**Kick-off: mobile manipulator for test heads**

Semiconductor test floors dock heavy test heads to wafer probers and handlers, and turn them over for service. Nobody can do that by hand. We will build a mobile lifting column with an arm that carries the head, 20 a year.

**The head.** 120 to 250 kg, with its centre within 50 mm of both turning axes. It bolts on at two flat sides 728 mm apart, each with two M12 screws 92 mm apart, centred on the pitch axis. The mounting must allow 5 mm of adjustment each way in height and reach. The tester's cable bundle, 200 mm across, runs along the roll axis.

**Motion**
- Powered lift at 50 mm/s, with the roll axis at any height from 600 to 1,350 mm.
- Powered roll and pitch, 90° each way at 6°/s, needed from 900 mm height up.
- By hand, with at most 150 N: 140 mm sideways each way with the head staying square to the prober, and 25° to one side about the column.
- For docking, the head must also float up and down by hand.
- Pitch axis at least 1,100 mm ahead of the column.
- Fore-and-aft tilt trimmed at installation, 0.5° each way.

**Place and transport**
- Indoors, dry, on a level floor.
- Feet within a 1,350 mm square.
- Rolled between cells without a head, through a doorway 1,300 mm wide and 2,200 mm high.
- At most 1,300 kg without a head.
- Must not tip at 10° with the heaviest head in any position.

**Power and safety**
- 230 V, 350 W in continuous running.
- A stop, or loss of mains, must leave every powered axis held.
- No single failure in the lift may drop the head.
- With the mains off, the operator must still be able to move the head clear.

Processes and suppliers are open.

# The design

**A quarter tonne, well out in front**

I call roll "twist" and pitch "tumble". The head weighs 2,450 N, and 50 mm off an axis that makes 123 N m on either drive. The structure sees a much larger moment. With the links straight ahead, the head's centre can lie 1.59 m from the column's axis. With the arm's own weight, about 5.5 kN m reaches the column's foot.

That moment sets the base. I estimate 1.39 t with the head on, its centre of gravity 0.40 m out and 0.87 m up. With the column turned 30° aside, the nearest line between feet is 0.64 m out, so it tips at about atan(0.24/0.87) = 15°. Legs welded from tube would be lighter, but halving the base's weight costs over 2°. I flame-cut the base from one 80 mm steel plate, with eight M20 feet. If one front foot takes half the load, 6.8 kN × 0.38 m on a leg 46 mm wide gives 53 MPa.

Four castors hang 2 mm clear when the feet are down. They stand closer in than the feet. With a head on, the front two would carry about 570 kg each of their 600, and the machine would tip at 7 to 9°. So it rolls without a head only, as the brief allows.

The column turns on a crossed roller bearing. Over its 297 mm race the moment makes 2 × 5.5/0.297 = 37 kN, against 281 kN static. A bush in an arc slot limits the turn to 30° one way and 10° the other. One rod presses a brake pad on the stainless deck, and a second drops an index pin.

**Lifting it and letting it float**

The carriage, links, fork and a full head come to about 456 kg, or 4.5 kN. A screw lift without balance needs 4.5 kN × 0.05 m/s = 225 W, or 375 W at 60% efficiency. That is over the supply, and the head could not float. So I hang a counterweight inside the column. Twelve plates are tied in. Thirteen slotted plates of 9.4 kg and seven of 1.2 kg slide in from the rear, and match any head from 120 to 250 kg within 7 N.

Two AT10 belts, 100 mm wide, join carriage and weight. Each is rated at 16 kN, so one alone holds the 4.5 kN. The 200 W motor, with 200:1 and 40:60 gearing, turns the 30-tooth pulleys at 10 rpm, which is 50 mm/s. I rate the drive at 2,700 N: if someone leaves all the weights in with no head on, the imbalance is 2,450 N.

A clutch in the gearmotor frees the belts for docking. The motor hangs on a torque sensor whose contact lets the clutch open only within 5 N m, or 160 N at the belts. A centrifugal catch on the front shaft trips at 24 rpm, which is 0.19 m/s. A transport bolt holds the carriage to the column while heads or weights are changed.

The carriage runs on two size 30 rails with four long blocks, 470 mm apart in height.

**Moving sideways around a cable**

The bundle runs straight through the arm, so nothing may sit on the twist axis. A single link 285 mm long would lie across it, and would also yaw the head by 7° for 140 mm of shift. A cross slide would need its plate and rails opened up behind the bore. Two parallel links, 360 mm apart, keep the fork square and leave 245 mm between them even at 35° of swing. They give 163 mm each way.

The links turn on 30 mm hardened pins in needle bearings, and needle thrust bearings carry the weight. Friction pads clamp one link. The outer pins stand in two posts, whose heads carry a hinge for the tilt and whose feet hold jack screws 432 mm lower. Hinge and jacks share 2.6 kN m, about 3 kN at each post. The outer pin sees 3 kN × 172 mm / 2,650 mm³ ≈ 195 MPa, the hardest-worked piece in the swing.

**Turning the head over**

Twist runs on a slewing ring with a 350 mm bore, where a shaft would block the cable. A 27-tooth pinion drives a 135-tooth ring of module 4, and with 12:1 and 50:1 in front, 3,000 rpm becomes 6°/s. The drive must give 123 N m plus some 35 N m for the tumble drive on one arm. I rate it at 300 N m, which is 31 W from a 100 W motor.

Tumble needs 123 N m and is rated at 150, or 16 W from a 60 W motor. That leaves 27 N m for friction. Its drive sits 542 mm back from the tumble axis, and an 08B chain inside the arm runs to the hub at 150/0.061 = 2.5 kN. The far hub idles and follows the head. Both drives end in worm boxes with handwheels, and their motors have spring brakes with hand releases.

The arms are 5 mm steel channels, 180 × 50 mm. Level, they hardly work. Twisted by 90° they bend the weak way. If they share the head equally, 1,226 N × 0.53 m gives about 100 MPa where the inner gussets end, leaving out the welded cleats.

**Twenty a year**

That volume pays for no tooling. Column and arms are laser-cut, bent and welded from S235, with the foot plate in S355. The carriage, links, fork plate and carrier are milled or routed in 6061-T6. Shafts and pins are cut from ground stock. Gears are hobbed in C45. The rails are bedded in 2 mm of steel-filled epoxy against a jig, so the 1.8 m weldment needs no machined face. Bearings, belts, chain, gearmotors, castors, drivers and pendant are bought.

The electrics face the rear, on a panel that walls them off from the counterweight. One cable goes through a looped conduit to the carriage, along the far link to a junction box, and through the twist bore in a slack loop to the arm.

Assembly goes upward: base and bearing, column, rails, the tied weight, the pulley head, belts, carriage, links, then the finished fork on its hinge. The slotted weights, electrics and covers go in last. In service, the rear covers bare the weights and terminals, and a hatch in the arm's cover reaches the chain drive.

**Against the brief**

*Head.* Under 250 kg the base's leg and the arms reach 53 and 100 MPa of the 215 and 235 at which S235 yields in their thicknesses, and the outer pin 195 MPa of the 300 or more that the core of such a shaft stands. That isn't the whole load path: the carriage plate, the swing brackets' screws and the arms' welds, where twisting each way reverses the 100 MPa, have to be worked out before release. The plates stand 728 mm apart with the M12 pattern, and shift 8 mm in any direction.

*Motion.* The switches leave the twist axis 541 to 1,543 mm high: met. Twist and tumble reach 95° each way: met. Below about 780 mm an interlock allows twist only with the fork level, because the tumble drive would near the floor. The three speeds are met by the gearing. Side shift is 163 mm, turn 30° to one side, and reach at least 1,241 mm at full swing: met. The cable gap between the links is 245 mm: met, but behind the bore the bundle must turn up or down within 337 mm, less 98 mm at the transport bolt above or 116 mm at the swing stop below, which is to be tested once the buyer has given the bundle's least bend radius. Tilt is at least 0.7° each way: met. Hand forces and the float are to be tested; I expect under 100 N for the turn and about 30 N for the swing.

*Place.* The feet span 1,211 × 1,166 mm and the column is 1,978 mm high over its lid screws: met. With the links centred, the fork stays within the feet's width. I carry 1,000 kg as the nominal mass, but my pieces add up to about 1,140 kg. Both are under 1,300; to be weighed. Tipping at about 15° is an estimate, to be tested.

*Power.* Lift and controls draw 12.5 A at 24 V, or 300 W; if the supply is 88% efficient, that is about 340 W from the mains, too close to 350 to call: to be tested. A 13 A lift peak with the controls at their full 2.5 A would exceed the supply's 14.6 A, so the lift driver's limit is set to 11.5 A. That makes 14 A in all, and still gives about 3,000 N at the belts.

*Safety.* Brakes and clutch close without power, but what they hold isn't shown. With all the weights in and no head, the lift needs 78 N m at the clutch and 0.39 N m at the motor's brake, friction aside; the twist and tumble brakes need 0.05 and 0.04 N m. The gearmotors' orders must name torques above these. One belt or the drive can fail without dropping the head, to be tested. But both belts share one clamp at each end, the counterweight's top plate and the pulley head, so for those pieces the demand on single failures is missed. The carriage needs a safety gear that grips the rails by itself at overspeed and stops a full head without the belts, which takes well over the 4.5 kN that holds it; what the jolt does to the rails, their epoxy beds and the arms has to be worked out, and the tied plates must match the gear's weight. The model that follows has neither this gear nor the battery asked for below, and both hold up its release. Handwheels and the clutch's push rod let the head be moved with the mains off, but the rod must be held in at the column's rear, so the lift takes a second person: missed for an operator alone. A battery must open the clutch then, only while the handle switch is held and still through the torque sensor's contact; its size and charging have to be worked out.

*Weak spots.* The clutch may open with 160 N unbalanced, which without friction reaches the catch's speed in about a second, so the operator must have a hand on the head. A hold-to-run switch in the near arm's upper handle sees to that: under power the clutch opens only while this switch and the pendant's selector are both held, and closes when either is let go. The push rod bypasses both, and the torque sensor's contact too, so nobody may press it unless the weights match the head and a second person has a hand on it; failing that, only the catch stops the fall. The tumble chain is a single path: if it breaks, the head can turn to its stop. An 08B breaks at 17.8 kN, seven times the 2.5 kN here, where lifting chain is asked for four, so I keep it. But nobody may reach into the head's path while it turns, and before anyone works on it the arm's index bolt must be in, which locks the hub at every quarter turn without the chain. I accept the rest: twist has about 0.1° of backlash, and twisted by 90°, an arm on its own would sag about 3 mm.

design.py (build123d, millimetres) builds the pieces and their assembly, and ends with product, the parts list, where each made piece names the folder of its shop programs. Part 1 of 6:

FILE: design.py
"""Axes from the floor up: column turn (hand), lift (motor), swing (hand), twist (motor), tumble (motor)."""

import math
from functools import cache

from build123d import *


UP, DOWN, FRONT, BACK, FAR, NEAR = (0, 0, 1), (0, 0, -1), (1, 0, 0), (-1, 0, 0), (0, 1, 0), (0, -1, 0)
STANDING = (Align.CENTER, Align.CENTER, Align.MIN)
HANGING = (Align.CENTER, Align.CENTER, Align.MAX)
SIDES = (-1, 1)  # near, far

# Metric screws: pitch, clearance hole (ISO 273), counterbore, cap head, key, hexagon (across flats, head, nut)
PITCH = {3: 0.5, 4: 0.7, 5: 0.8, 6: 1, 8: 1.25, 10: 1.5, 12: 1.75, 16: 2, 20: 2.5}
CLEARANCE = {3: 3.4, 4: 4.5, 5: 5.5, 6: 6.6, 8: 9, 10: 11, 12: 13.5, 20: 22}
COUNTERBORE = {3: 6, 6: 11, 8: 14, 10: 18, 12: 20}
CAP_HEAD = {3: 5.5, 4: 7, 5: 8.5, 6: 10, 8: 13, 10: 16, 12: 18}
HEX_KEY = {3: 2.5, 4: 3, 5: 4, 6: 5, 8: 6, 10: 8, 12: 10}
HEXAGON = {3: (5.5, 2, 2.4), 4: (7, 2.8, 3.2), 5: (8, 3.5, 4.7), 6: (10, 4, 5.2), 8: (13, 5.3, 6.8), 12: (18, 7.5, 10.8), 20: (30, 12.5, 18)}
COUNTERSINK = 2.24  # ISO 10642 head, in diameters
LEAD_IN, SHAFT_CHAMFER, PRESS, MILL_R = 0.5, 1, 0.03, 12
LOCATOR, LOCATOR_DEPTH, SLIP = (8, 20), 12, 0.02  # dowels, pressed into one piece and a slip fit in the other

# Base
BASE_TOP, BASE_T, BASE_CORNER = 110, 80, 12  # 80 is the nearest stock plate
BASE_OUTLINE = [(-203, -277), (266, -277), (282, -632), (328, -630), (312, -268), (718, -238), (715, -192), (312, -220),
                (312, 213), (705, 438), (683, 478), (306, 305), (302, 455), (256, 455), (256, 277),
                (-450, 277), (-450, 231), (-310, 231),  # far rear leg
                (-310, -245), (-450, -254), (-448, -300), (-292, -292), (-440, -640), (-398, -660)]
BASE_BORE, BASE_RING, BASE_WINDOW, BASE_BRIDGES = 310, 396, (530, 460, 60), (110, 70)  # under the deck
DECK, DECK_T, DECK_CORNER, DECK_HOLE = (610, 544), 2, (284, 240), 18
FEET = [(304, -608), (694, -217), (674, 447), (279, 432), (-427, 254), (-426, -276), (-410, -629), (DECK_CORNER[0], -DECK_CORNER[1])]
FOOT_D, FOOT_H, FOOT_SPINDLE, FOOT_THREAD = 90, 14, 66, 50
DECK_SCREWS = [(x, s * 256) for x in (-200, -120, 130, 240) for s in SIDES] + [(292, y) for y in (-170, -50, 70, 190)] + [(-288, y) for y in (-200, 0, 200)]
LEVEL_AT, LEVEL_D, FLANK_CLIP = (264, 206), 24, (-95, BASE_OUTLINE[0][1], 52)
CASTOR_SEATS = [(4, 226, 136), (8, 212, 116), (14, 480, 40), (23, 312, 160)]  # edge of the base, distance along it, swivel
BRACKET_W, BRACKET_L, BRACKET_H, BRACKET_T, BRACKET_R, BRACKET_NOSE = 160, 120, 72, 6, 8, 26
BRACKET_BACK_T, BRACKET_SCREW_Y, BRACKET_SCREW_DROP, BRACKET_HOLE, BRACKET_HOLE_X = 10, 52, 44, 9, 20
CASTOR_AT, CASTOR_H, CASTOR_WHEEL, CASTOR_W, CASTOR_TRAIL, CASTOR_PLATE, CASTOR_PLATE_T, CASTOR_HOLES = 74, 102, 70, 36, 26, 85, 5, 62

# Column turn: crossed roller bearing 210 x 380 x 40
TURN_BORE, TURN_OD, TURN_H, TURN_RACE, TURN_INNER, TURN_OUTER, TURN_BOLTS = 210, 380, 40, 297, 240, 350, 16
TURN_SEAT, TURN_PLAY, TURN_BED = 2, 0.1, 4  # the recess that is faced for the outer ring, and the bed on the inner one
TURN_RANGE = (-30, 10)
TURN_STOP_R, TURN_STOP_D, TURN_STOP_BORE, TURN_STOP_H = 218, 20, 12.5, 22

# Column
COL_X, COL_Y, COL_FOOT, COL_TOP, WALL, WALL_R = 245, 210, 130, 1973, 6, 10
FRONT_Y, FRONT_T, REAR_Y = 145, 5, 155  # half the front plate and half the rear opening
SKIRT_R, SKIRT_T, SKIRT_BORE = 260, 10, 390
FOOT_PLATE_Z, FOOT_PLATE_T = BASE_TOP - TURN_SEAT + TURN_H + TURN_BED, 15
LEAD_AT, LEAD_HOLE, LEAD_CLIP_X, BOND_AT = (-20, -23), 30, (-70, -160), (-220, 80)  # the pendant's lead and the column's earth screw
FLOOR_Z = FOOT_PLATE_Z + FOOT_PLATE_T
WINDOW_Z, WINDOW_W = (1806, 1922), 110
SIGHT_SLOT, FRONT_HOLES = (-14, 524, 58), [(y, 588) for y in (-123, -27, 4, 107)] + [(110, 190)]
SIDE_HOLES = [(-160, z) for z in (680, 1080, 1282)]
COVER_T, COVER_Y, COVER_SCREW_Y, COVER_GAP, INLET_TOP, PANEL_TOP = 2, 186, 162, 2, 272, 1030  # rear
INLET_SCREW_Z, SERVICE_SCREW_Z, COVER_SCREW_Z = (178, 250), (300, 650, 1005), (1060, 1350, 1650, 1940)
CAP, PLUG = (40, 48, 3), (16, 20, 1)  # hole, head, height
CLIP_REACH, CLIP_T, CLIP_W, LARGE_CLIP, SMALL_CLIP = 14, 2, 12, (11, 6), (8, 4)  # cable and screw
DUCT, DUCT_WALL, DUCT_Y, DUCT_TOP, DUCT_PITCH = 25, 1.2, 180, 1850, 50  # in the rear corners
CONDUIT_AT, CONDUIT_D, GLAND_PITCH = (-214, 980), 20, 1.5  # on the far wall

# Profile rails, size 30, with long blocks
RAIL_Y, RAIL_Z, RAIL_L, RAIL_W, RAIL_H, RAIL_WAIST, RAIL_PITCH, RAIL_BOLTS, RAIL_SINK = 172, 1060, 1820, 28, 26, 20.5, 80, 22, 12
RAIL_HOLES = [RAIL_PITCH * (k - (RAIL_BOLTS - 1) / 2) for k in range(RAIL_BOLTS)]
RAIL_BED, RAIL_STRIP = 2, (18, 0.3)
RAIL_X = COL_X + RAIL_BED
NUT_BAR = (1720, 24, 12)
BLOCK_L, BLOCK_STEEL, BLOCK_W, BLOCK_H, BLOCK_GAP, BLOCK_Z = 120, 93, 60, 45, 6, (820, 1290)
BLOCK_HOLES = [(along, across) for along in (-30, 30) for across in (-20, 0, 20)]

# Belts AT10 x 100 and the pulley head
BELT_PITCH, BELT_W, BELT_Y, BELT_TEETH = 10, 100, 68, 188
BELT_BACK, BELT_LAND, BELT_TOOTH, BELT_ROOT_W, BELT_TIP_W = 1.6, 0.9, 2.5, 7.3, 5
BELT_X, BELT_TOP = RAIL_X + 14.4, 1938  # pitch line in front of the column and over the pulleys
FRONT_TEETH, REAR_TEETH, PULLEY_W = 48, 30, 106
FRONT_R, REAR_R = (n * BELT_PITCH / math.tau for n in (FRONT_TEETH, REAR_TEETH))
FRONT_AXLE, REAR_AXLE = (BELT_X - FRONT_R, BELT_TOP - FRONT_R), (41, BELT_TOP - REAR_R)
SHAFT_D, SPACER_L, SPACER_D, SPACER_WALL = 30, 30, 38, 3.5  # all of the pulley head
BALL_6206, BALL_6205 = (30, 62, 16, 40), (25, 52, 15, 33.6)  # bore, outside, width, inner ring
CHEEK_Y, CHEEK_T, CHEEK_X, CHEEK_H, CHEEK_EYE = 1.5 * SPACER_L + PULLEY_W, 20, (-10, 225), 143, 54
SHAFT_L = 2 * (CHEEK_Y + BALL_6206[2]) - 1
KEY_W, KEY_H, KEY_SEAT, KEY_PLAY, KEY_LONG, KEY_WHEEL, KEY_SHORT = 8, 7, 4, 0.3, 50, 28, 22  # DIN 6885 A for shafts of 25 and 30
TOP_PLATE_T, TOP_PLATE_X, TOP_PLATE_Y = 15, (-200, 236), 202
TOP_PLATE_Z = COL_TOP - TOP_PLATE_T
CHEEK_SCREW_X, LID_SCREWS = (10, 110, 205), [(x, s * 100) for x in (-180, 215) for s in SIDES]
LEDGE, LEDGE_X, LEDGE_SCREWS = (60, 18, 30), (-160, 190), 36
LIFT_MODULE, LIFT_PINION, LIFT_WHEEL, LIFT_FACE = 2, 40, 60, 24
LIFT_MOTOR_X = REAR_AXLE[0] - LIFT_MODULE * (LIFT_PINION + LIFT_WHEEL) / 2
LIFT_MOTOR_Y, LIFT_MOTOR_D, LIFT_MOTOR_L, LIFT_PILOT, LIFT_BOLTS = 106, 80, 290, 50, 65
MOTOR_BRACKET_W, MOTOR_BRACKET_T, MOTOR_BRACKET_SCREWS = 86, 15, 56
SENSOR_T, SENSOR_BORE, RELEASE_AT, RELEASE = 15, 33, 60, (10, 24, 196)  # the clutch's push rod: behind the motor's face; rod, button, reach
SAFETY_CATCH, SAFETY_BOLTS, SAFETY_ANGLES = (100, 28), 84, (60, 120, 180, 240)
OUTPUT_D = 25  # the output shafts of all three gear units

# Counterweight. Twelve plates are tied in; the slotted and trim plates above them balance heads of 120 to 250 kg within 7 N
WEIGHT, WEIGHT_T, WEIGHTS, END_PLATE, TIE_X, TIE_OUT = (360, 330), 25, 12, (360, 300), 110, 30
SLOTTED, SLOTTED_T, SLOTTEDS, TRIM_T, TRIMS, TIE_TUBE = (360, 304), 12, 13, 1.5, 7, (30, 4, 175)  # 9.4 and 1.2 kg; the tube across, wall, long
KEEPER_AT, KEEPER_D, EYES = (-155, 0), 12, [(s * 70, s * 70) for s in SIDES]
EYE_D, EYE_PITCH, EYE_L, EYE_COLLAR, EYE_E, EYE_OUTER, EYE_INNER, EYE_H = 12, 1.75, 20.5, 30, 10, 54, 30, 53  # DIN 580
WEIGHT_X = REAR_AXLE[0] - REAR_R
GUIDE, GUIDE_Z = (12, 30), (FLOOR_Z + 20, 1780)
SHOE_W, SHOE_L, SHOE_JAWS, SHOE_EAR, SHOE_SCREWS, SHOE_PLAY, SHOE_END_PLAY = 84, 40, 32, 16, 60, 0.4, 1
BUFFER_D, BUFFER_H, BUFFERS = 40, 30, [(WEIGHT_X + s * 140, -s * 100) for s in SIDES]
STOP_POSTS, STOP_POST_D, STOP_POST_L = [(WEIGHT_X + s * 132, -s * 136) for s in SIDES], 25, 180
CLAMP_W, CLAMP_TEETH, CLAMP_T, CLAMP_Z, CLAMP_GROOVE, CLAMP_GROOVE_H = 276, 8, 12, 964, 7.6, 2.7
CLAMP_H = CLAMP_TEETH * BELT_PITCH
CLAMP_SCREWS, CLAMP_FOOT_SCREWS = [(y, z) for y in (-129, 0, 129) for z in (20, 60)], (-100, -40, 40, 100)
BELT_RUNS = (FRONT_AXLE[1] - CLAMP_Z, FRONT_R * math.pi / 2, FRONT_AXLE[0] - REAR_AXLE[0], REAR_R * math.pi / 2)
WEIGHT_TOP = REAR_AXLE[1] - (BELT_TEETH * BELT_PITCH - sum(BELT_RUNS))
WEIGHT_H = (WEIGHTS + 2) * WEIGHT_T + TIE_TUBE[2]
WEIGHT_BOTTOM = WEIGHT_TOP - WEIGHT_H
LIFT_RANGE = (round(WEIGHT_TOP - (TOP_PLATE_Z - STOP_POST_L - BUFFER_H), 2), round(WEIGHT_BOTTOM - FLOOR_Z - BUFFER_H, 2))
SWITCH, SWITCH_SCREWS, SWITCH_SEAT, SWITCH_GAP = (32, 18, 8), 22, 4.5, 2.5  # flat inductive limit switch, set at half its range
SWITCH_PAD, LIFT_SWITCH_X = (40, 18, COL_Y - WALL - WEIGHT[1] / 2 - SWITCH[2] - SWITCH_GAP), -165
LIFT_SWITCH_Z = (234, 1300, 1536)  # they sense the tied plates: at the top of the lift, over its lowest 250, and at its bottom

# Turn lock, pole and pendant
HOUSING_X, HOUSING_W, HOUSING_D, HOUSING_BEVEL, HOUSING_T, HOUSING_R, HOUSING_TOP, HOUSING_LID = 15, 140, 80, 40, 3, 4, 840, 10
BRAKE_AT, INDEX_AT = (40, -246), (-8, -263)  # the pad sweeps inside the index hole
ROD_D, ROD_THREAD, ROD_SOCKET, PAD_H, INDEX_TIP, INDEX_LIFT = 16, 18, (10, 12), 8, (10, 22), 3.5
POLE_AT, POLE_D, POLE_WALL, POLE_Z = (-146, -275), 60, 2, (158, 1322)
POLE_BRACKET_W, POLE_BRACKET_T, POLE_SOCKET, POLE_SCREWS, POLE_SCREW_Z = 74, 28, 8, 44, 19
PENDANT_AT, PENDANT_HEAD, PENDANT_GRIP = (-128, 1333), (98, 88, 58), (70, 112, 48)  # wide, high, deep
PENDANT_LEAD, MAGNET, MAGNET_Y = (28, 22, 56), (20, 5), (40, 160)  # the bend relief: across, from the wall, long
PENDANT_KEYS = [(x, z) for x in (-15, 15) for z in (42, 65, 88)]
HANGER_Y, HANGER, HANGER_LIFT = 120, (7, 12, 3, 5), 12  # neck, head, under the head, high
LEVER_STUD, LEVER_HUB, LEVER_ARM, LEVER_RISE, LEVER_BALL = 50, (24, 44), 88, 20, 28
INDEX_FLANGE, INDEX_SCREWS, INDEX_BODY, INDEX_HUB, INDEX_PIN, INDEX_STROKE = (58, 22, 6), 40, (20, 40), 14, 10, 10
COLUMN_REACH, CATCH_REACH, ARM_REACH = 27, 109, 14  # the index bolts' pins, pulled back

# Electrics (across, height). They face the rear on a panel that walls them off from the counterweight
PANEL_X, PANEL_Y, PANEL_FOOT, PANEL_SCREW_Y, PANEL_SCREW_Z, PANEL_STRIP = -199, 153, FLOOR_Z + 17, 146, (210, 600, 1010), (66, 5)
INLET_AT, INLET_CUT, INLET_SCREWS, EARTH_AT = (90, 215), (27.5, 47.5), 40, (-40, 215)
SUPPLY_AT, SUPPLY, SUPPLY_SCREWS = (75, 440), (115, 215, 30), (50, 150)
DRIVERS_AT, DRIVER, DRIVER_SCREWS = [(-75, z) for z in (330, 430, 530)], (110, 70, 28), 90
CHOPPER_AT, CHOPPER, TERMINAL_PITCH = (60, 960), (110, 46, 28), 9.5
RELAYS_AT, RELAY, RELAY_SCREWS = [(x, 630) for x in (-95, -15)], (68, 34, 32), 54
MONITOR_AT, MONITOR = (85, 630), (110, 60, 24)
BOARD_AT, BOARD, BOARD_T, BOARD_HOLES, STANDOFF = (0, 770), (220, 120), 1.6, [(x, s * 55) for x in (-105, 0, 105) for s in SIDES], (4.2, 8)
PLUGS = {"tumble driver": (-88, -42), "twist driver": (-62, -42), "lift driver": (-36, -42), "relay 1": (-8, -42), "relay 2": (16, -42), "monitor": (52, -42), "supply": (90, -42),
         "tumble": (-84, 42), "twist": (-53, 42), "lift": (-16, 42), "pendant": (34, 42), "stop": (76, 42)}
PANEL_JUNCTION_AT, VENTS, VENT = (-90, CONDUIT_AT[1]), [(x, z) for x in range(-120, 121, 20) for z in (330, 960)], (50, 7)

# Carriage
CARRIAGE_X, CARRIAGE_T, CARRIAGE_Y, CARRIAGE_Z = RAIL_X + BLOCK_H, 20, 213, (755, 1360)
CARRIAGE_FACE = CARRIAGE_X + CARRIAGE_T
CLAMP_BACK_T = CARRIAGE_X - BELT_X - BELT_BACK
CARRIAGE_SLOT = (1312, 62, 28)
SIDE_PLATE_T, SIDE_PLATE_X, SIDE_SCREW_Z, KNOB_AT, KNOB_LOBE = 12, 260, (854, 1254, 1326), (263, 1110), 14
KNOB_STUD, KNOB_IN, RAIL_CLAMP, RAIL_CLAMP_SCREWS = 40, 11, (39, 70), 22
STOP_ARM_Z, STOP_ARM_X, STOP_ARM_T, STOP_ARM_SCREW_Z = (985, 1140), 170, 20, (1000, 1060, 1120)  # the carriage's own upper stop, on the far side
STOP_BLOCK, STOP_BLOCK_X, STOP_BUFFER = (50, 34, 30), 195, (30, 20)
CONDUIT_BRACKET, CONDUIT_BRACKET_Z, CONDUIT_SCREW_Z, CONDUIT_OUT = (60, 40, 6), 910, (24, 48), 38
CATCH_Z, CATCH, CATCH_SCREWS = 1240, (50, 80, 44), 58
CATCH_HOLES = [CATCH_Z + 75 * k for k in range(-6, 8)]  # the last parks the counterweight on its buffers; between the belts
THUMB_STUD, THUMB_AT, CATCH_KNOB = 25, 21, (18, 14, 9)  # the knob across, high, and its socket
CATCH_GUIDE, CLAMP_SINK = (25, 80, CARRIAGE_X - COL_X - 2), 8.5  # between the belts, it holds the bolt up to the column

# Swing: two links side by side, a parallelogram
PIVOT_X, PIVOT_Y, LINK_L, LINK_W, LINK_H, LINK_Z = 385, 180, 285, 50, 182, 923
SWING_AT, SWING_LIMIT, LINK_TAIL = 34, 35, 48
PIN_D, NEEDLE, LINK_BORE = 30, (37, 20), 32  # HK3020
THRUST_BEARING, THRUST, THRUST_PLAY = (47, 5.75), (47, 6), 0.2  # AXK 3047 where the weight lies, bronze washers at the links' other ends
SWING_STUD, SWING_PAD, PAD_BORE = 40, (13.9, 14), (14, 10)
PIN_SEAT, LINK_CLIP = (12, 9, 2), (150, 7)  # long, wide, deep: takes a set screw's tip
LUG_T, LUG_W, LUG_BLOCK, LUG_H, LUG_SCREW_Y, LUG_SCREW_Z, LUG_LEVER = 34, 66, 28, 110, 20, (46, 71, 96), 31
LINK_TOP = LINK_Z + LINK_H
LUG_Z = (LINK_Z - THRUST_BEARING[1], LINK_TOP + THRUST[1] + THRUST_PLAY)
STOP_Z, STOP_T, STOP_FLANK, STOP_SCREW_Y = 930, 15, 70, 60
POST_W, HINGE_Z, HEAD_SOCKET, FOOT_SOCKET, POST_FOOT_H, JACK_DROP, SET_SCREW_AT = 50, 1267, 68, 55, 117, 82, 28
POST_FOOT_Z, POST_HEAD_Z = LINK_Z - THRUST[1] - THRUST_PLAY, LINK_TOP + THRUST_BEARING[1]
SAG_LUG_T, SAG_LUG_R, SAG_LUG_SCREWS, HINGE_CAP = 30, 27, (-42, 14), (40, 8)
HINGE_L, HINGE_END = POST_W + SAG_LUG_T - 0.5, PIVOT_Y + POST_W / 2 + SAG_LUG_T

# Twist; x from the posts' axes
TWIST_Z, TWIST_LIMIT, TWIST_STOP = 1030, 95, 99  # the switches trip at the limit, before the stop
CARRIER_X, CARRIER_T = 31, 20
CARRIER_OUTLINE = [(-240, 262), (240, 262), (240, -262), (-240, -262), (-240, -150), (-340, -70), (-400, -70), (-400, 40), (-340, 40), (-240, 130)]
TWIST_BORE, TWIST_OD, TWIST_RACE, TWIST_H, TWIST_STEP = 350, 470, 409, 43, 5  # four-point slewing ring
TWIST_INNER, TWIST_OUTER = (380, 24), (440, 16)  # bolt circle, bolts
TWIST_MODULE, RING_TEETH, PINION_TEETH, RING_BORE, RING_T, RING_BOLTS = 4, 135, 27, 476, 20, (502, 12)
PINION_ANGLE = 180 + 360 / RING_TEETH
PINION_AT = tuple(TWIST_MODULE * (RING_TEETH + PINION_TEETH) / 2 * f(math.radians(PINION_ANGLE)) for f in (math.cos, math.sin))
PINION_FACE, PINION_L, PINION_HUB, PINION_RECESS = 22, 66, 33, (34, 13)
GUARD_R, GUARD_GAP, GUARD_T, GUARDS, GUARD_SCREW_ANGLE = (60.5, 76), 4, 15, 3, 70  # three layers round the pinion
ADAPTER, ADAPTER_SHIFT, ADAPTER_SCREWS, ADAPTER_EYE = (118, 92, 50), -15, 62, 44
TWIST_BOX, TWIST_WORM, TWIST_NOSE = (46, 92, 70), 50, 36  # wheel side, height, width; worm's offset; worm to the fins
TWIST_BELL, TWIST_STAGE, TWIST_MOTOR = (70, 92), (56, 62), (66, 132)
TWIST_SWITCH_R, JUNCTION, JUNCTION_AT, JUNCTION_SCREWS = 251, (64, 36, 26), (-90, -232), 50
TWIST_BUSH = (24, TWIST_H + TWIST_STEP - RING_T - SWITCH[2] - SWITCH_GAP)  # one on the gear ring is the flag, and meets two on the carrier
WORM_RATIO, TWIST_HANDWHEEL, TUMBLE_HANDWHEEL = 50, (160, (22, 75)), (125, (18, 68))
WHEEL_HUB, BRAKE_LEVER_AT = (26, 12), 25  # the collar under a handwheel; the brake's hand release from its motor's end

# Fork; x from the back plate's face
FORK_X = CARRIER_X + CARRIER_T + TWIST_H + TWIST_STEP
BACK_T, BACK_Y, BACK_Z, BACK_END_Z, BACK_SHOULDER, BACK_BULGE = 25, 455, 268, 220, 347, 280
BACK_HOLES = (536, 18, 20)  # four pairs: circle, first angle, apart
BAR, BAR_Z, BAR_PITCH, BAR_BOLTS, BAR_CAP_T = (904, 30, 50), 205, 104, 9, 4
ARM_Y, ARM_L, ARM_H, ARM_W, ARM_T, ARM_R = 452, 838, 180, 50, 5, 5
ROOT, ROOT_T, ROOT_SCREWS = (110, 378), 12, [(inward, s * z) for inward in (20, 60) for z in (125, 165) for s in SIDES]
GUSSET_T, GUSSET_AT, GUSSET_FOOT, GUSSET_TOP, SHELF_L = 5, 82, 100, 38, 200
ARM_END_T, ARM_COVER_T, CLEAT, CLEAT_SCREWS = 8, 4, (12, 12), (40, 190, 340, 490, 640, 795)  # inside
HANDLE_L, HANDLE_H, HANDLE_W, HANDLE_SCREWS, HANDLE_X, HANDLE_SEAT, HANDLE_IN = 156, 48, 26, 132, 128, 9, 24
HANDLE_KEY, HANDLE_LEAD, HANDLE_LEAD_AT = (80, 14, 3), 5, (-HANDLE_SCREWS / 2, -9.5)  # the switch in one handle, and the spigot for its lead
SIGHT_AT, SIGHT, PANE_LAP, PANE_T, FAR_SCREW_X = (428, 13), (24, 47), 5, 2, (305, 460)
GROMMET_HOLE, ARM_CABLE_AT, ARM_JUNCTION_X, LEVEL_SWITCH_Y = 15, (128, 24), 105, 45
BACK_CLIP, COVER_CLIPS = (-290, -CLIP_REACH), [(x, 0) for x in (300, 540)]
HATCH, HATCH_WINDOW, HATCH_SCREWS = (120, 132), (92, 120), (106, 80)  # over the chain's drive

# Tumble; depths from the arm's outer face
TUMBLE_X, TUMBLE_LIMIT, TUMBLE_STOP = 744, 95, 99
CHAIN_PITCH, CHAIN_LINKS, CHAIN_ROLLER, CHAIN_H, CHAIN_INSIDE, CHAIN_W = 12.7, 108, 8.51, 11.8, 7.75, 17  # 08B-1
DRIVE_TEETH, HUB_TEETH, SPROCKET_T, SPROCKET_BORE = 15, 30, 7.2, 68
AXLE_BASE, AXLE_NECK, AXLE_CIRCLE, AXLE_DOWELS, DOWEL = (62, 18), (38, 6), 46, (60, 240), (5, 16)
HUB_D, HUB_L, HUB_CIRCLE, HUB_EYE, HUB_FLAG = 88, 35, 76, 54, (165, 14)
HUB_SEAT = BALL_6206[1] - 0.012  # M7, for outer rings that turn; the hub plate shuts them in
HUB_DEPTH = ARM_T + AXLE_BASE[1] + AXLE_NECK[1] + 2 * BALL_6206[2]  # the hub's inner face
SPROCKET_DEPTH = HUB_DEPTH - HUB_L - SPROCKET_T / 2
TUMBLE_INDEX_R, BOLT_GUIDE_T, TUMBLE_SWITCH_R = 46, 6, HUB_D / 2 + 6 + SWITCH_GAP + SWITCH[1] / 2
HUB_PLATE, HUB_PLATE_T, HUB_PLATE_EYE, HUB_STUD_X = (165, 200), 12, 44, 66
PEG, PEG_R, SECTOR, SECTOR_ANGLES = (12, 22), 56, (18, 8), (-40, 0, 40)  # a peg in the hub plate meets the ends of a sector, wide and thick
HEAD_PLATE, HEAD_PLATE_T, HEAD_PLATE_R, HEAD_SCREW_Z, HEAD_SPOT = (300, 305), 15, 20, 46, (35, 2)
HEAD_CLAMPS, HEAD_TRAVEL, HEAD_WASHER = (116, 152), 8, (36, 4)  # four screws clamp the head plate from the arm's side
HEAD_HOLES = [(102, z) for z in (-30, -10, 10, 30)]
ADJUSTER, ADJUSTER_R, ADJUSTER_SCREWS, ADJUSTER_SLIT, ADJUSTER_ANGLES = (30, 76, 12), 129, 44, 1, (90, 270, 0, 180)
TUMBLE_BOX, TUMBLE_BOX_Z, TUMBLE_WORM, TUMBLE_SCREWS, TUMBLE_SLOT = (108, 100), (-72, 60), (-42, 58), (70, 100), 10
TUMBLE_STAGE, TUMBLE_FLANGE, TUMBLE_MOTOR = (55, 116), (82, 18), (42, 112)
BEVEL_BOX, BEVEL_X, HANDWHEEL_OUT = 56, -102, 104
TENSIONER, TENSIONER_AT, TENSIONER_SCREWS = (24, 60, 20), (78, 26), 40


def chain_span():
    """The sprockets' centre distance for a whole number of links."""
    small, large = (CHAIN_PITCH / 2 / math.sin(math.pi / n) for n in (DRIVE_TEETH, HUB_TEETH))
    span = CHAIN_PITCH * CHAIN_LINKS / 2
    for _ in range(8):
        lean = math.asin((large - small) / span)
        span = (CHAIN_LINKS - HUB_TEETH * (0.5 + lean / math.pi) - DRIVE_TEETH * (0.5 - lean / math.pi)) * CHAIN_PITCH / 2 / math.cos(lean)
    return span, lean, small, large


CHAIN_SPAN, CHAIN_LEAN, DRIVE_R, HUB_R = chain_span()
TUMBLE_BOX_X = round(TUMBLE_X - CHAIN_SPAN)  # the slots take up the rest


# ---------------------------------------------------------------- places and holes


def at(x=0, y=0, z=0, way=UP, x_way=None):
    """A place whose z points along way."""
    return Plane((x, y, z), x_way or (FAR if way in (FRONT, BACK) else FRONT), way).location


def spots(points, z=0, way=UP):
    return [at(x, y, z, way) for x, y in points]


def circle(d, count, start=0):
    return [(d / 2 * math.cos(a), d / 2 * math.sin(a)) for a in (math.radians(start) + math.tau * k / count for k in range(count))]


def polar(d, angles):
    return [circle(d, 1, angle)[0] for angle in angles]


def grid(across, along, centre=(0, 0)):
    """The corners of a rectangle, or a pair where one size is 0."""
    return sorted({(centre[0] + i * across / 2, centre[1] + j * along / 2) for i in SIDES for j in SIDES})


def drilled(d, places, depth=None):
    with Locations(*places):
        Hole(d / 2, depth)


def tapped(size, places, depth=None):
    drilled(size, places, depth)


def cleared(size, places, depth=None):
    drilled(CLEARANCE[size], places, depth)


def counterbored(size, places, sink=None, depth=None):
    with Locations(*places):
        CounterBoreHole(CLEARANCE[size] / 2, COUNTERBORE[size] / 2, sink or size + 1, depth)


def countersunk(size, places):
    with Locations(*places):
        CounterSinkHole(CLEARANCE[size] / 2, COUNTERSINK * size / 2, counter_sink_angle=90)


def seat(d, places, depth=None):
    """A bore that takes a pin or a bearing, with its lead-in."""
    with Locations(*places):
        CounterSinkHole(d / 2, d / 2 + LEAD_IN, depth, counter_sink_angle=90)


def dowelled(places, pressed):
    drilled(LOCATOR[0] + (-PRESS if pressed else SLIP), places, LOCATOR_DEPTH)


def keyway(bore):
    """DIN 6885 in a hub on the z axis, toward +x."""
    with Locations((bore / 2 + KEY_H - KEY_SEAT + KEY_PLAY, 0)):
        Box(KEY_H, KEY_W, 400, align=(Align.MAX, Align.CENTER, Align.CENTER), mode=Mode.SUBTRACT)


def key_seat(shaft, z, length, width=KEY_W, depth=KEY_SEAT):
    """In a shaft on the z axis, toward +x; to DIN 6885 unless other sizes are given."""
    with BuildSketch(Plane.YZ.offset(shaft / 2 - depth)) as slot:
        with Locations((0, z)):
            SlotOverall(length, width, rotation=90)
    extrude(slot.sketch, amount=KEY_H, mode=Mode.SUBTRACT)


def folded(points, t, radius):
    """The section of a bent sheet: points run anticlockwise round its outside."""
    corners = [Vector(*p) for p in points]
    normals = [(b - a).normalized().rotate(Axis.Z, 90) for a, b in zip(corners, corners[1:])]
    inside = [p + (m + n) * (t / (1 + m.dot(n))) for p, m, n in zip(corners, normals[:1] + normals, normals + normals[-1:])]
    with BuildSketch() as section:
        with BuildLine():
            FilletPolyline(*corners, radius=radius + t)
            FilletPolyline(*inside, radius=radius)
            Line(corners[0], inside[0])
            Line(corners[-1], inside[-1])
        make_face()
    return section.sketch


def gear_outline(module, teeth):
    """Involute teeth of 20 degrees, one on +x."""
    pitch, angle = module * teeth / 2, math.radians(20)
    base, root, tip = pitch * math.cos(angle), pitch - 1.25 * module, pitch + module
    involute = lambda a: math.tan(a) - a
    half = lambda r: (math.pi * module / 2 - backlash(module)) / (2 * pitch) + involute(angle) - involute(math.acos(min(base / r, 1)))
    point = lambda r, side, tooth=0: (r * math.cos(math.tau * tooth / teeth + side * half(r)), r * math.sin(math.tau * tooth / teeth + side * half(r)))
    fillet_share = min(1, 30 / teeth) ** 2  # the hob leaves less of a fillet in a large wheel
    foot = root + 0.35 * module * fillet_share
    radii = (max(base, foot), pitch, tip)
    spread = 1 + 0.25 * module * fillet_share / root / half(root)
    floor = [point(foot, 1), point(root, spread), point(root, -spread, 1), point(foot, -1, 1)]
    with BuildLine() as tooth:
        ThreePointArc(*(point(r, -1) for r in radii))
        Line(point(tip, -1), point(tip, 1))
        ThreePointArc(*(point(r, 1) for r in radii[::-1]))
        Polyline(*([point(base, 1), *floor, point(base, -1, 1)] if base > foot else floor))
    return Face(Wire([Rot(0, 0, 360 * k / teeth) * edge for k in range(teeth) for edge in tooth.edges()]))


def backlash(module):
    return 0.06 * module


# Hole patterns that two pieces share, in the first one's coordinates
TURN_STOP_AT = (-TURN_STOP_R, 0)
BRACKET_SCREWS = [(s * BRACKET_SCREW_Y, -BRACKET_SCREW_DROP) for s in SIDES]
CASTOR_SCREWS = grid(CASTOR_HOLES, CASTOR_HOLES)
LEDGE_Y = COL_Y - WALL - LEDGE[1] / 2
STRIP_Y = COL_Y - WALL - PANEL_STRIP[0] / 2
LEDGES = [(x, s * LEDGE_Y) for s in SIDES for x in LEDGE_X]
TOP_SCREWS = [p for ledge in LEDGES for p in grid(LEDGE_SCREWS, 0, ledge)]
CHEEK_SCREWS = [(x, s * (CHEEK_Y + CHEEK_T / 2)) for s in SIDES for x in CHEEK_SCREW_X]
BRACKET_TOP_SCREWS = grid(MOTOR_BRACKET_SCREWS, 0, (LIFT_MOTOR_X, LIFT_MOTOR_Y + MOTOR_BRACKET_T / 2))
TIES = grid(2 * TIE_X, 0)
SAFETY_SCREWS = polar(SAFETY_BOLTS, SAFETY_ANGLES)
CLAMP_FEET = [(-BELT_BACK - CLAMP_BACK_T / 2, y) for y in CLAMP_FOOT_SCREWS]
SHOE_PLACES = [at(0, s * END_PLATE[1] / 2, WEIGHT_T / 2, (0, s, 0)) for s in SIDES]
RUNNER_SCREWS = [(s * RAIL_Y + across, z + along) for s in SIDES for z in BLOCK_Z for along, across in BLOCK_HOLES]
LUG_SCREWS = [(s * PIVOT_Y + i * LUG_SCREW_Y, z + way * dz) for s in SIDES for z, way in zip(LUG_Z, SIDES) for dz in LUG_SCREW_Z[::1 if way > 0 else 2] for i in SIDES]
LUG_DOWELS = [(s * PIVOT_Y, z + way * dz) for s in SIDES for z, way in zip(LUG_Z, SIDES) for dz in LUG_SCREW_Z[::2]]
LOCK_SCREWS = grid(RAIL_CLAMP_SCREWS, RAIL_CLAMP_SCREWS, (-RAIL_Y, KNOB_AT[1]))
CARRIAGE_CLAMP_SCREWS = [(y, CLAMP_Z + z) for y, z in CLAMP_SCREWS]
STOP_SCREWS = grid(2 * STOP_SCREW_Y, 0, (0, STOP_Z + STOP_T / 2))
SAG_LUG_Y = PIVOT_Y + POST_W / 2 + SAG_LUG_T / 2
SAG_SCREWS = [(s * SAG_LUG_Y, HINGE_Z - TWIST_Z + z) for s in SIDES for z in SAG_LUG_SCREWS]
BUSH_ANGLE = math.degrees(math.asin(TWIST_BUSH[0] / 2 / TWIST_SWITCH_R))
TWIST_SWITCHES = [Rot(0, 0, s * (TWIST_LIMIT + BUSH_ANGLE)) * Pos(TWIST_SWITCH_R, 0) * Rot(0, 0, 90) for s in SIDES]  # the flag's edge trips them
TWIST_STOPS = polar(2 * TWIST_SWITCH_R, [s * (TWIST_STOP + 2 * BUSH_ANGLE) for s in SIDES])
GUARD_AT = Pos(*PINION_AT) * Rot(0, 0, PINION_ANGLE - 180)
GUARD_SCREWS = [Rot(0, 0, s * GUARD_SCREW_ANGLE) * Pos(sum(GUARD_R) / 2, 0) for s in SIDES]
HUB_SCREWS = circle(HUB_CIRCLE, 6, 15)
CARRIER_SCREWS = circle(*TWIST_OUTER, 180 / TWIST_OUTER[1])
RING_SCREWS = circle(*TWIST_INNER, 180 / TWIST_INNER[1])
CARRIER_DOWELS, RING_DOWELS, GEAR_DOWELS = circle(TWIST_OUTER[0], 2), circle(TWIST_INNER[0], 2), circle(RING_BOLTS[0], 2, 45)
ADAPTER_DOWELS = ADAPTER[1] - 18
BAR_SCREWS = [BAR_PITCH * (k - (BAR_BOLTS - 1) / 2) for k in range(BAR_BOLTS)]
ARM_SCREWS = [(s * (ARM_Y - inward), z) for s in SIDES for inward, z in ROOT_SCREWS]
CLEAT_Y = ARM_H / 2 - ARM_T - CLEAT[0] / 2
ARM_COVER_SCREWS = [(x, s * CLEAT_Y) for x in CLEAT_SCREWS for s in SIDES]
TUMBLE_SWITCHES = [Pos(TUMBLE_X, 0) * Rot(0, 0, HUB_FLAG[0] + s * (TUMBLE_LIMIT + 7)) * Pos(TUMBLE_SWITCH_R, 0) * Rot(0, 0, 90) for s in SIDES]  # the flag's edge trips them 7 degrees early
ARM_HANDLES = [at(HANDLE_X, s * ARM_H / 2, -HANDLE_IN, (0, s, 0)) for s in SIDES]
FAR_SCREWS = [at(x, -ARM_H / 2, -HANDLE_IN, NEAR) for x in FAR_SCREW_X]
SECTOR_SCREWS = polar(2 * PEG_R, SECTOR_ANGLES)
HUB_STUDS = [at(s * HUB_STUD_X, HUB_PLATE[1] / 2, HUB_PLATE_T / 2, FAR) for s in SIDES]
ADJUSTERS = [Rot(0, 0, a) * Pos(ADJUSTER_R, 0) for a in ADJUSTER_ANGLES]


def pairs(places, apart, z=0):
    """The two screws of each of these fittings, along its x."""
    return [place * Pos(s * apart / 2, 0, z) for place in places for s in SIDES]


def castor_place(edge, distance):
    """On top of the base's flank: z up, x out of the flank."""
    a, b = Vector(*BASE_OUTLINE[edge]), Vector(*BASE_OUTLINE[(edge + 1) % len(BASE_OUTLINE)])
    along = (b - a).normalized()
    return Plane(a + along * distance + Vector(0, 0, BASE_TOP), along.rotate(Axis.Z, -90), UP).location


CASTOR_PLACES = [castor_place(edge, distance) for edge, distance, _ in CASTOR_SEATS]


# ---------------------------------------------------------------- base


def make_base_frame():
    with BuildPart() as frame:
        with BuildSketch() as plan:
            Polygon(*BASE_OUTLINE, align=None)
            fillet(plan.vertices(), BASE_CORNER)
            with BuildSketch(mode=Mode.SUBTRACT) as windows:
                RectangleRounded(*BASE_WINDOW)
                Circle(BASE_RING / 2, mode=Mode.SUBTRACT)
                Rectangle(BASE_BRIDGES[0], BASE_WINDOW[1], mode=Mode.SUBTRACT)
                Rectangle(BASE_WINDOW[0], BASE_BRIDGES[1], mode=Mode.SUBTRACT)
                fillet([v for v in windows.vertices() if abs(v.X) < BASE_BRIDGES[0] or abs(v.Y) < BASE_BRIDGES[1]], BASE_CORNER)
            Circle(BASE_BORE / 2, mode=Mode.SUBTRACT)
        extrude(amount=-BASE_T)
        drilled(20 - PITCH[20], spots(FEET))  # a key reaches each spindle from above
        tapped(20, spots(FEET, -BASE_T, DOWN), FOOT_THREAD)
        drilled(TURN_OD + TURN_PLAY, [at()], TURN_SEAT)  # seat and pilot of the turn bearing
        tapped(12, spots(circle(TURN_OUTER, TURN_BOLTS), -TURN_SEAT), 22)
        tapped(SMALL_CLIP[1], [Pos(0, 0, -BASE_TOP) * at(*FLANK_CLIP, NEAR)], 9)
        tapped(12, spots([TURN_STOP_AT]), 22)
        tapped(6, spots(DECK_SCREWS + [LEVEL_AT]), 13)
        drilled(INDEX_TIP[0] + 0.5, spots([INDEX_AT]), 12)
        tapped(12, [Pos(0, 0, -BASE_TOP) * place * at(0, y, z, FRONT) for place in CASTOR_PLACES for y, z in BRACKET_SCREWS], 23)
    return frame.part


def make_deck():
    with BuildPart() as deck:
        with BuildSketch():
            RectangleRounded(*DECK, 8)
            Circle(TURN_OD / 2 + 2, mode=Mode.SUBTRACT)
        extrude(amount=DECK_T)
        cleared(6, spots(DECK_SCREWS + [LEVEL_AT]))
        drilled(TURN_STOP_D + 1, spots([TURN_STOP_AT]))
        cleared(INDEX_TIP[0], spots([INDEX_AT]))
        drilled(DECK_HOLE, spots(grid(2 * DECK_CORNER[0], 2 * DECK_CORNER[1])))  # one lets the key down to the eighth foot
    return deck.part


BRACKET_SECTION = [(BRACKET_W / 2, -BRACKET_H), (BRACKET_W / 2, 0), (-BRACKET_W / 2, 0), (-BRACKET_W / 2, -BRACKET_H)]


def make_castor_bracket():
    with BuildPart() as bracket:
        extrude(Plane.YZ * folded(BRACKET_SECTION, BRACKET_T, BRACKET_R), amount=BRACKET_L, dir=FRONT)
        fillet(bracket.edges().filter_by(Axis.Y).group_by(Axis.Z)[0].group_by(Axis.X)[-1], BRACKET_NOSE)
        countersunk(6, spots(grid(CASTOR_HOLES, CASTOR_HOLES, (CASTOR_AT, 0))))
        drilled(BRACKET_HOLE, spots(grid(0, 2 * BRACKET_SCREW_Y, (BRACKET_HOLE_X, 0))))
    return bracket.part


def make_bracket_back():
    with BuildPart() as back:
        with BuildSketch() as outline:
            with Locations((0, -BRACKET_T)):
                Rectangle(BRACKET_W - 2 * BRACKET_T, BRACKET_H - BRACKET_T, align=(Align.CENTER, Align.MAX))
            fillet(outline.vertices().group_by(Axis.Y)[-1], BRACKET_R)
        extrude(amount=BRACKET_BACK_T)
        cleared(12, spots(BRACKET_SCREWS))
    return back.part


def make_turn_stop():  # a bush under a cap screw
    with BuildPart() as stop:
        Cylinder(TURN_STOP_D / 2, TURN_STOP_H, align=STANDING)
        Hole(TURN_STOP_BORE / 2)
    return stop.part


# ---------------------------------------------------------------- column


def wall_section(side):
    points = [(COL_X, FRONT_Y), (COL_X, COL_Y), (-COL_X, COL_Y), (-COL_X, REAR_Y)]
    return [(x, side * y) for x, y in points[::side]]


def column_wall(side):
    """A channel, with z = 0 at the floor; its front return carries a rail, its rear return the covers."""
    outside = lambda x, z: at(x, side * COL_Y, z, (0, side, 0))
    with BuildPart() as wall:
        extrude(Pos(0, 0, COL_FOOT) * folded(wall_section(side), WALL, WALL_R), amount=COL_TOP - COL_FOOT, dir=UP)
        cleared(8, [at(COL_X, side * RAIL_Y, RAIL_Z + z, FRONT) for z in RAIL_HOLES], WALL)
        tapped(5, [at(-COL_X, side * COVER_SCREW_Y, z, BACK) for z in INLET_SCREW_Z + SERVICE_SCREW_Z + COVER_SCREW_Z], WALL)
        if side < 0:
            drilled(CAP[0], [outside(*REAR_AXLE)], WALL)
            cleared(8, pairs([outside(POLE_AT[0], z) for z in (POLE_Z[0] + POLE_SCREW_Z, POLE_Z[1] - POLE_SCREW_Z)], POLE_SCREWS), WALL)
            tapped(6, [outside(x, z) for x, z in SIDE_HOLES], WALL)
            tapped(5, [outside(PENDANT_AT[0], PENDANT_AT[1] + HANGER_Y)], WALL)
        else:
            tapped(20, [outside(*CONDUIT_AT)], WALL)
    return wall.part


def make_near_wall():
    return column_wall(-1)


def make_far_wall():
    return column_wall(1)


def make_column_front():
    with BuildPart() as front:
        with BuildSketch():
            with Locations((0, COL_FOOT)):
                Rectangle(2 * FRONT_Y, COL_TOP - COL_FOOT, align=(Align.CENTER, Align.MIN))
            with Locations(*grid(2 * BELT_Y, 0, (0, sum(WINDOW_Z) / 2))):
                RectangleRounded(WINDOW_W, WINDOW_Z[1] - WINDOW_Z[0], 4, mode=Mode.SUBTRACT)
            with Locations(SIGHT_SLOT[:2]):
                SlotOverall(SIGHT_SLOT[2], 6, rotation=90, mode=Mode.SUBTRACT)
        extrude(amount=-FRONT_T)
        cleared(INDEX_PIN, spots([(0, z) for z in CATCH_HOLES]))
        drilled(PLUG[0], spots(FRONT_HOLES))
    return front.part


def housing_section(grow=0):
    half, deep = HOUSING_W / 2, HOUSING_D
    return [(HOUSING_X + x, -COL_Y - y) for x, y in [(-half, -grow), (-half, deep - HOUSING_BEVEL), (HOUSING_BEVEL - half, deep), (half - HOUSING_BEVEL, deep), (half, deep - HOUSING_BEVEL), (half, -grow)]]


def housing_outline(grow=0):
    with BuildSketch() as outline:
        Polygon(*housing_section(grow), align=None)
        fillet([v for v in outline.vertices() if v.Y < -COL_Y - 1], HOUSING_R + HOUSING_T)
    return outline.sketch


def turn_slot():
    """The stop's bush runs in it and meets its ends."""
    play = 0.5
    short = math.degrees(play / TURN_STOP_R)
    with BuildLine() as path:
        CenterArc((0, 0), TURN_STOP_R, 180 - TURN_RANGE[1] + short, TURN_RANGE[1] - TURN_RANGE[0] - 2 * short)
    with BuildSketch() as slot:
        SlotArc(path.edge(), TURN_STOP_D + 2 * play)
    return slot.sketch


def make_skirt():
    with BuildPart() as skirt:
        with BuildSketch():
            RectangleRounded(2 * COL_X, 2 * COL_Y, WALL + WALL_R)
            Circle(SKIRT_R)
            with Locations((-COL_X, 0)):  # the rear is straight
                Rectangle(SKIRT_R, 2 * COL_Y, align=(Align.MAX, Align.CENTER), mode=Mode.SUBTRACT)
            add(housing_outline(10))
            Circle(SKIRT_BORE / 2, mode=Mode.SUBTRACT)
            add(turn_slot(), mode=Mode.SUBTRACT)
        extrude(amount=SKIRT_T)
        drilled(ROD_D + 0.5, spots([BRAKE_AT, INDEX_AT]))
    return skirt.part


LEAD_CLIPS = [(x, LEAD_AT[1] - CLIP_REACH) for x in LEAD_CLIP_X]


def make_foot_plate():
    with BuildPart() as plate:
        with BuildSketch():
            RectangleRounded(2 * (COL_X - WALL), 2 * (COL_Y - WALL), WALL_R)
        extrude(amount=FOOT_PLATE_T)
        drilled(LEAD_HOLE, spots([LEAD_AT], FOOT_PLATE_T))
        tapped(SMALL_CLIP[1], spots(LEAD_CLIPS, FOOT_PLATE_T), 9)
        tapped(5, spots([BOND_AT], FOOT_PLATE_T))
        cleared(12, spots(circle(TURN_INNER, TURN_BOLTS), FOOT_PLATE_T))
        tapped(8, spots(BUFFERS, FOOT_PLATE_T))
    return plate.part


def make_guide_bar():
    with BuildPart() as bar:
        Box(*GUIDE, GUIDE_Z[1] - GUIDE_Z[0], align=STANDING)
    return bar.part


def make_ledge():
    with BuildPart() as ledge:
        Box(*LEDGE, align=HANGING)
        tapped(8, spots(grid(LEDGE_SCREWS, 0)), 18)
    return ledge.part


def make_switch_pad():
    with BuildPart() as pad:
        Box(*SWITCH_PAD, align=HANGING)
        tapped(3, spots(grid(SWITCH_SCREWS, 0)), 9)
    return pad.part


def make_panel_strip():
    """x across the column, y up from the floor; the panel lies on z = 0."""
    with BuildPart() as strip:
        with Locations((0, PANEL_FOOT)):
            Box(PANEL_STRIP[0], PANEL_TOP - PANEL_FOOT, PANEL_STRIP[1], align=(Align.CENTER, Align.MIN, Align.MAX))
        tapped(5, spots([(PANEL_SCREW_Y - STRIP_Y, z) for z in PANEL_SCREW_Z]))
    return strip.part


def make_stop_block():
    with BuildPart() as block:
        Box(*STOP_BLOCK, align=STANDING)
        tapped(8, [at(z=STOP_BLOCK[2])])
    return block.part


def make_nut_bar():
    with BuildPart() as bar:
        Box(*NUT_BAR, align=HANGING)
        tapped(8, spots([(x, 0) for x in RAIL_HOLES]))
    return bar.part


def make_lock_housing():
    with BuildPart() as housing:
        extrude(folded(housing_section(), HOUSING_T, HOUSING_R), amount=HOUSING_TOP - HOUSING_LID - COL_FOOT, dir=UP)
    return housing.part


def make_lock_lid():
    with BuildPart() as lid:
        extrude(housing_outline(), amount=HOUSING_LID, dir=DOWN)
        tapped(10, spots([BRAKE_AT]))
        cleared(10, spots([INDEX_AT]))
        tapped(5, pairs([Pos(*INDEX_AT) * Rot(0, 0, 135)], INDEX_SCREWS))
    return lid.part


ROD_Z = BASE_TOP + DECK_T + PAD_H
ROD_L = HOUSING_TOP + 16 - LEVER_STUD + ROD_THREAD - ROD_Z


def make_lock_rod():
    with BuildPart() as rod:
        Cylinder(ROD_D / 2, ROD_L, align=STANDING)
        tapped(10, [at(z=ROD_L)], ROD_THREAD)
        drilled(ROD_SOCKET[0] - PRESS, [at(way=DOWN)], ROD_SOCKET[1])
    return rod.part


def make_pole():
    with BuildPart() as pole:
        Cylinder(POLE_D / 2, POLE_Z[1] - POLE_Z[0] - 2 * (POLE_BRACKET_T - POLE_SOCKET), align=STANDING)
        Hole(POLE_D / 2 - POLE_WALL)
    return pole.part

def make_pole_bracket():
    reach = -COL_Y - POLE_AT[1]
    with BuildPart() as bracket:
        with BuildSketch():
            Circle(POLE_BRACKET_W / 2)
            Rectangle(POLE_BRACKET_W, reach, align=(Align.CENTER, Align.MIN))
        extrude(amount=POLE_BRACKET_T)
        drilled(POLE_D + 0.4, [at(z=POLE_BRACKET_T)], POLE_SOCKET)
        tapped(8, pairs([at(0, reach, POLE_SCREW_Z, FAR)], POLE_SCREWS), 17)
    return bracket.part


def make_lid():
    with BuildPart() as lid:
        with BuildSketch():
            RectangleRounded(2 * COL_X, 2 * COL_Y, WALL + WALL_R)
        extrude(amount=COVER_T)
        cleared(5, spots(LID_SCREWS))
    return lid.part


def rear_sheet(bottom, top, screws):
    """One of the three sheets that close the rear; x across the column, y up from the floor."""
    with BuildPart() as sheet:
        with BuildSketch():
            with Locations((0, bottom + COVER_GAP)):
                RectangleRounded(2 * COVER_Y, top - bottom - COVER_GAP, 4, align=(Align.CENTER, Align.MIN))
        extrude(amount=-COVER_T)
        cleared(5, spots([(s * COVER_SCREW_Y, z) for s in SIDES for z in screws]))
    return sheet.part


def make_rear_cover():  # the slotted weights are loaded behind it
    with BuildPart() as cover:
        add(rear_sheet(PANEL_TOP, COL_TOP, COVER_SCREW_Z))
        drilled(RELEASE[1] + 2, [at(SENSOR_T + RELEASE_AT - LIFT_MOTOR_Y, REAR_AXLE[1])])
    return cover.part


def make_service_cover():  # carries nothing, and bares every terminal
    with BuildPart() as cover:
        add(rear_sheet(INLET_TOP, PANEL_TOP, SERVICE_SCREW_Z))
        with BuildSketch() as vents:
            with Locations(*VENTS):
                SlotOverall(*VENT, rotation=90)
        extrude(vents.sketch, amount=-COVER_T, mode=Mode.SUBTRACT)
    return cover.part


def make_inlet_plate():
    with BuildPart() as plate:
        add(rear_sheet(COL_FOOT, INLET_TOP, INLET_SCREW_Z))
        with BuildSketch() as cut:
            with Locations(INLET_AT):  # IEC 60320 C14 with switch and fuse
                RectangleRounded(*INLET_CUT, 1)
        extrude(cut.sketch, amount=-COVER_T, mode=Mode.SUBTRACT)
        cleared(5, spots([EARTH_AT]))
        cleared(3, spots(grid(INLET_SCREWS, 0, INLET_AT)))
    return plate.part


UNIT_SCREWS = (grid(*SUPPLY_SCREWS, SUPPLY_AT) + [p for c in DRIVERS_AT + [CHOPPER_AT, MONITOR_AT] for p in grid(DRIVER_SCREWS, 0, c)]
               + [p for c in RELAYS_AT for p in grid(RELAY_SCREWS, 0, c)])
PANEL_SCREWS = [(s * PANEL_SCREW_Y, z) for s in SIDES for z in PANEL_SCREW_Z]
STANDOFFS = [(BOARD_AT[0] + x, BOARD_AT[1] + y) for x, y in BOARD_HOLES]


def make_electrics_panel():
    with BuildPart() as panel:
        with BuildSketch():
            with Locations((0, PANEL_FOOT)):
                RectangleRounded(2 * PANEL_Y, PANEL_TOP - PANEL_FOOT, 4, align=(Align.CENTER, Align.MIN))
        extrude(amount=-COVER_T)
        cleared(5, spots(PANEL_SCREWS))
        cleared(4, spots(UNIT_SCREWS + grid(JUNCTION_SCREWS, 0, PANEL_JUNCTION_AT)))
        drilled(STANDOFF[0], spots(STANDOFFS))
    return panel.part


def make_interface_board():
    with BuildPart() as board:
        Box(*BOARD, BOARD_T, align=STANDING)
        drilled(3.2, spots(BOARD_HOLES))
    return board.part


# ---------------------------------------------------------------- pulley head and counterweight


def make_top_plate():
    with BuildPart() as plate:
        with BuildSketch():
            with Locations((sum(TOP_PLATE_X) / 2, 0)):
                RectangleRounded(TOP_PLATE_X[1] - TOP_PLATE_X[0], 2 * TOP_PLATE_Y, WALL_R)
        extrude(amount=-TOP_PLATE_T)
        countersunk(8, spots(TOP_SCREWS + BRACKET_TOP_SCREWS))
        countersunk(10, spots(CHEEK_SCREWS + STOP_POSTS))
        tapped(5, spots(LID_SCREWS))
    return plate.part


def cheek(side):
    """x along the column, y from the top plate, down on the near cheek and up on the far one; the bearings go in from z = 0, the inner face."""
    axles = [(x, side * (TOP_PLATE_Z - z)) for x, z in (FRONT_AXLE, REAR_AXLE)]
    with BuildPart() as plate:
        with BuildSketch() as outline:
            with Locations((sum(CHEEK_X) / 2, side * CHEEK_H / 2)):
                Rectangle(CHEEK_X[1] - CHEEK_X[0], CHEEK_H)
            fillet([v for v in outline.vertices() if abs(v.Y) > 1], 30)
        extrude(amount=-CHEEK_T)
        seat(BALL_6206[1], spots(axles), BALL_6206[2])
        drilled(CHEEK_EYE, spots(axles))
        tapped(10, [at(x, 0, -CHEEK_T / 2, (0, -side, 0)) for x in CHEEK_SCREW_X], 23)
    return plate.part


def make_near_cheek():
    return cheek(1)


def make_far_cheek():
    with BuildPart() as plate:
        add(cheek(-1))
        with Locations((FRONT_AXLE[0], FRONT_AXLE[1] - TOP_PLATE_Z)):
            cleared(8, spots(SAFETY_SCREWS))
    return plate.part


MOTOR_DROP = TOP_PLATE_Z - REAR_AXLE[1]


def make_motor_bracket():
    with BuildPart() as bracket:
        with BuildSketch():
            Circle(MOTOR_BRACKET_W / 2)
            Rectangle(MOTOR_BRACKET_W, MOTOR_DROP, align=(Align.CENTER, Align.MIN))
        extrude(amount=-MOTOR_BRACKET_T)
        seat(LIFT_PILOT, [at()])
        counterbored(6, spots(circle(LIFT_BOLTS, 4, 45)))
        tapped(8, pairs([at(0, MOTOR_DROP, -MOTOR_BRACKET_T / 2, FAR)], MOTOR_BRACKET_SCREWS), 18)
    return bracket.part


WHEEL_Y = CHEEK_Y - SPACER_L / 2
SHAFT_KEYS = [(-WHEEL_Y, KEY_WHEEL), (-BELT_Y, KEY_LONG), (BELT_Y, KEY_LONG)]


def make_pulley_shaft():
    with BuildPart() as shaft:
        Cylinder(SHAFT_D / 2, SHAFT_L)
        chamfer(shaft.edges().filter_by(GeomType.CIRCLE), SHAFT_CHAMFER)
        tapped(12, [at(z=SHAFT_L / 2), at(z=-SHAFT_L / 2, way=DOWN)], 25)
        for z, length in SHAFT_KEYS:
            key_seat(SHAFT_D, z, length)
    return shaft.part


def make_spacer():
    with BuildPart() as spacer:
        Cylinder(SPACER_D / 2, SPACER_L)
        Hole(SPACER_D / 2 - SPACER_WALL)
    return spacer.part


def lift_gear(teeth, bore):
    with BuildPart() as gear:
        extrude(gear_outline(LIFT_MODULE, teeth), amount=LIFT_FACE / 2, both=True)
        Cylinder(SPACER_D / 2, SPACER_L)
        seat(bore, [at(z=SPACER_L / 2)])
        keyway(bore)
    return gear.part


def make_lift_wheel():
    return lift_gear(LIFT_WHEEL, SHAFT_D)


def make_lift_pinion():
    return lift_gear(LIFT_PINION, OUTPUT_D)


def make_stop_post():
    with BuildPart() as post:
        Cylinder(STOP_POST_D / 2, STOP_POST_L, align=HANGING)
        tapped(10, [at()], 23)
        tapped(8, [at(z=-STOP_POST_L, way=DOWN)], 20)
    return post.part


def make_weight():
    with BuildPart() as weight:
        with BuildSketch():
            RectangleRounded(*WEIGHT, 10)
        extrude(amount=WEIGHT_T)
        drilled(25, spots(TIES))
    return weight.part


def end_plate(top):
    with BuildPart() as plate:
        with BuildSketch():
            RectangleRounded(*END_PLATE, 10)
        extrude(amount=WEIGHT_T)
        tapped(6, pairs(SHOE_PLACES, SHOE_SCREWS), 14)
        if top:
            cleared(20, spots(TIES, WEIGHT_T))
            countersunk(10, spots(CLAMP_FEET, 0, DOWN))
            cleared(KEEPER_D, spots([KEEPER_AT], WEIGHT_T))
            tapped(EYE_D, spots(EYES, WEIGHT_T))
        else:
            tapped(20, spots(TIES, WEIGHT_T))
    return plate.part


def make_weight_floor():
    return end_plate(False)


def make_weight_roof():
    return end_plate(True)


def make_tie_tube():  # holds the roof up over the slotted weights
    return ring(TIE_TUBE[0] - 2 * TIE_TUBE[1], TIE_TUBE[0], TIE_TUBE[2])


def slotted_plate(t):
    """Slides over both tie tubes from the rear; the keeper pin then drops through it."""
    with BuildPart() as plate:
        with BuildSketch() as outline:
            Rectangle(*SLOTTED)
            with Locations((SLOTTED[0] / 2, 0)):
                SlotCenterToCenter(SLOTTED[0] + 2 * TIE_X, TIE_TUBE[0] + 1, mode=Mode.SUBTRACT)
            fillet([v for v in outline.vertices() if abs(v.X) > TIE_X + TIE_TUBE[0]], 10)
        extrude(amount=t)
        cleared(KEEPER_D, spots([KEEPER_AT], t))
    return plate.part


def make_slotted_weight():
    return slotted_plate(SLOTTED_T)


def make_trim_weight():
    return slotted_plate(TRIM_T)


SHOE_FLOOR = COL_Y - WALL - GUIDE[1] - END_PLATE[1] / 2 - SHOE_END_PLAY
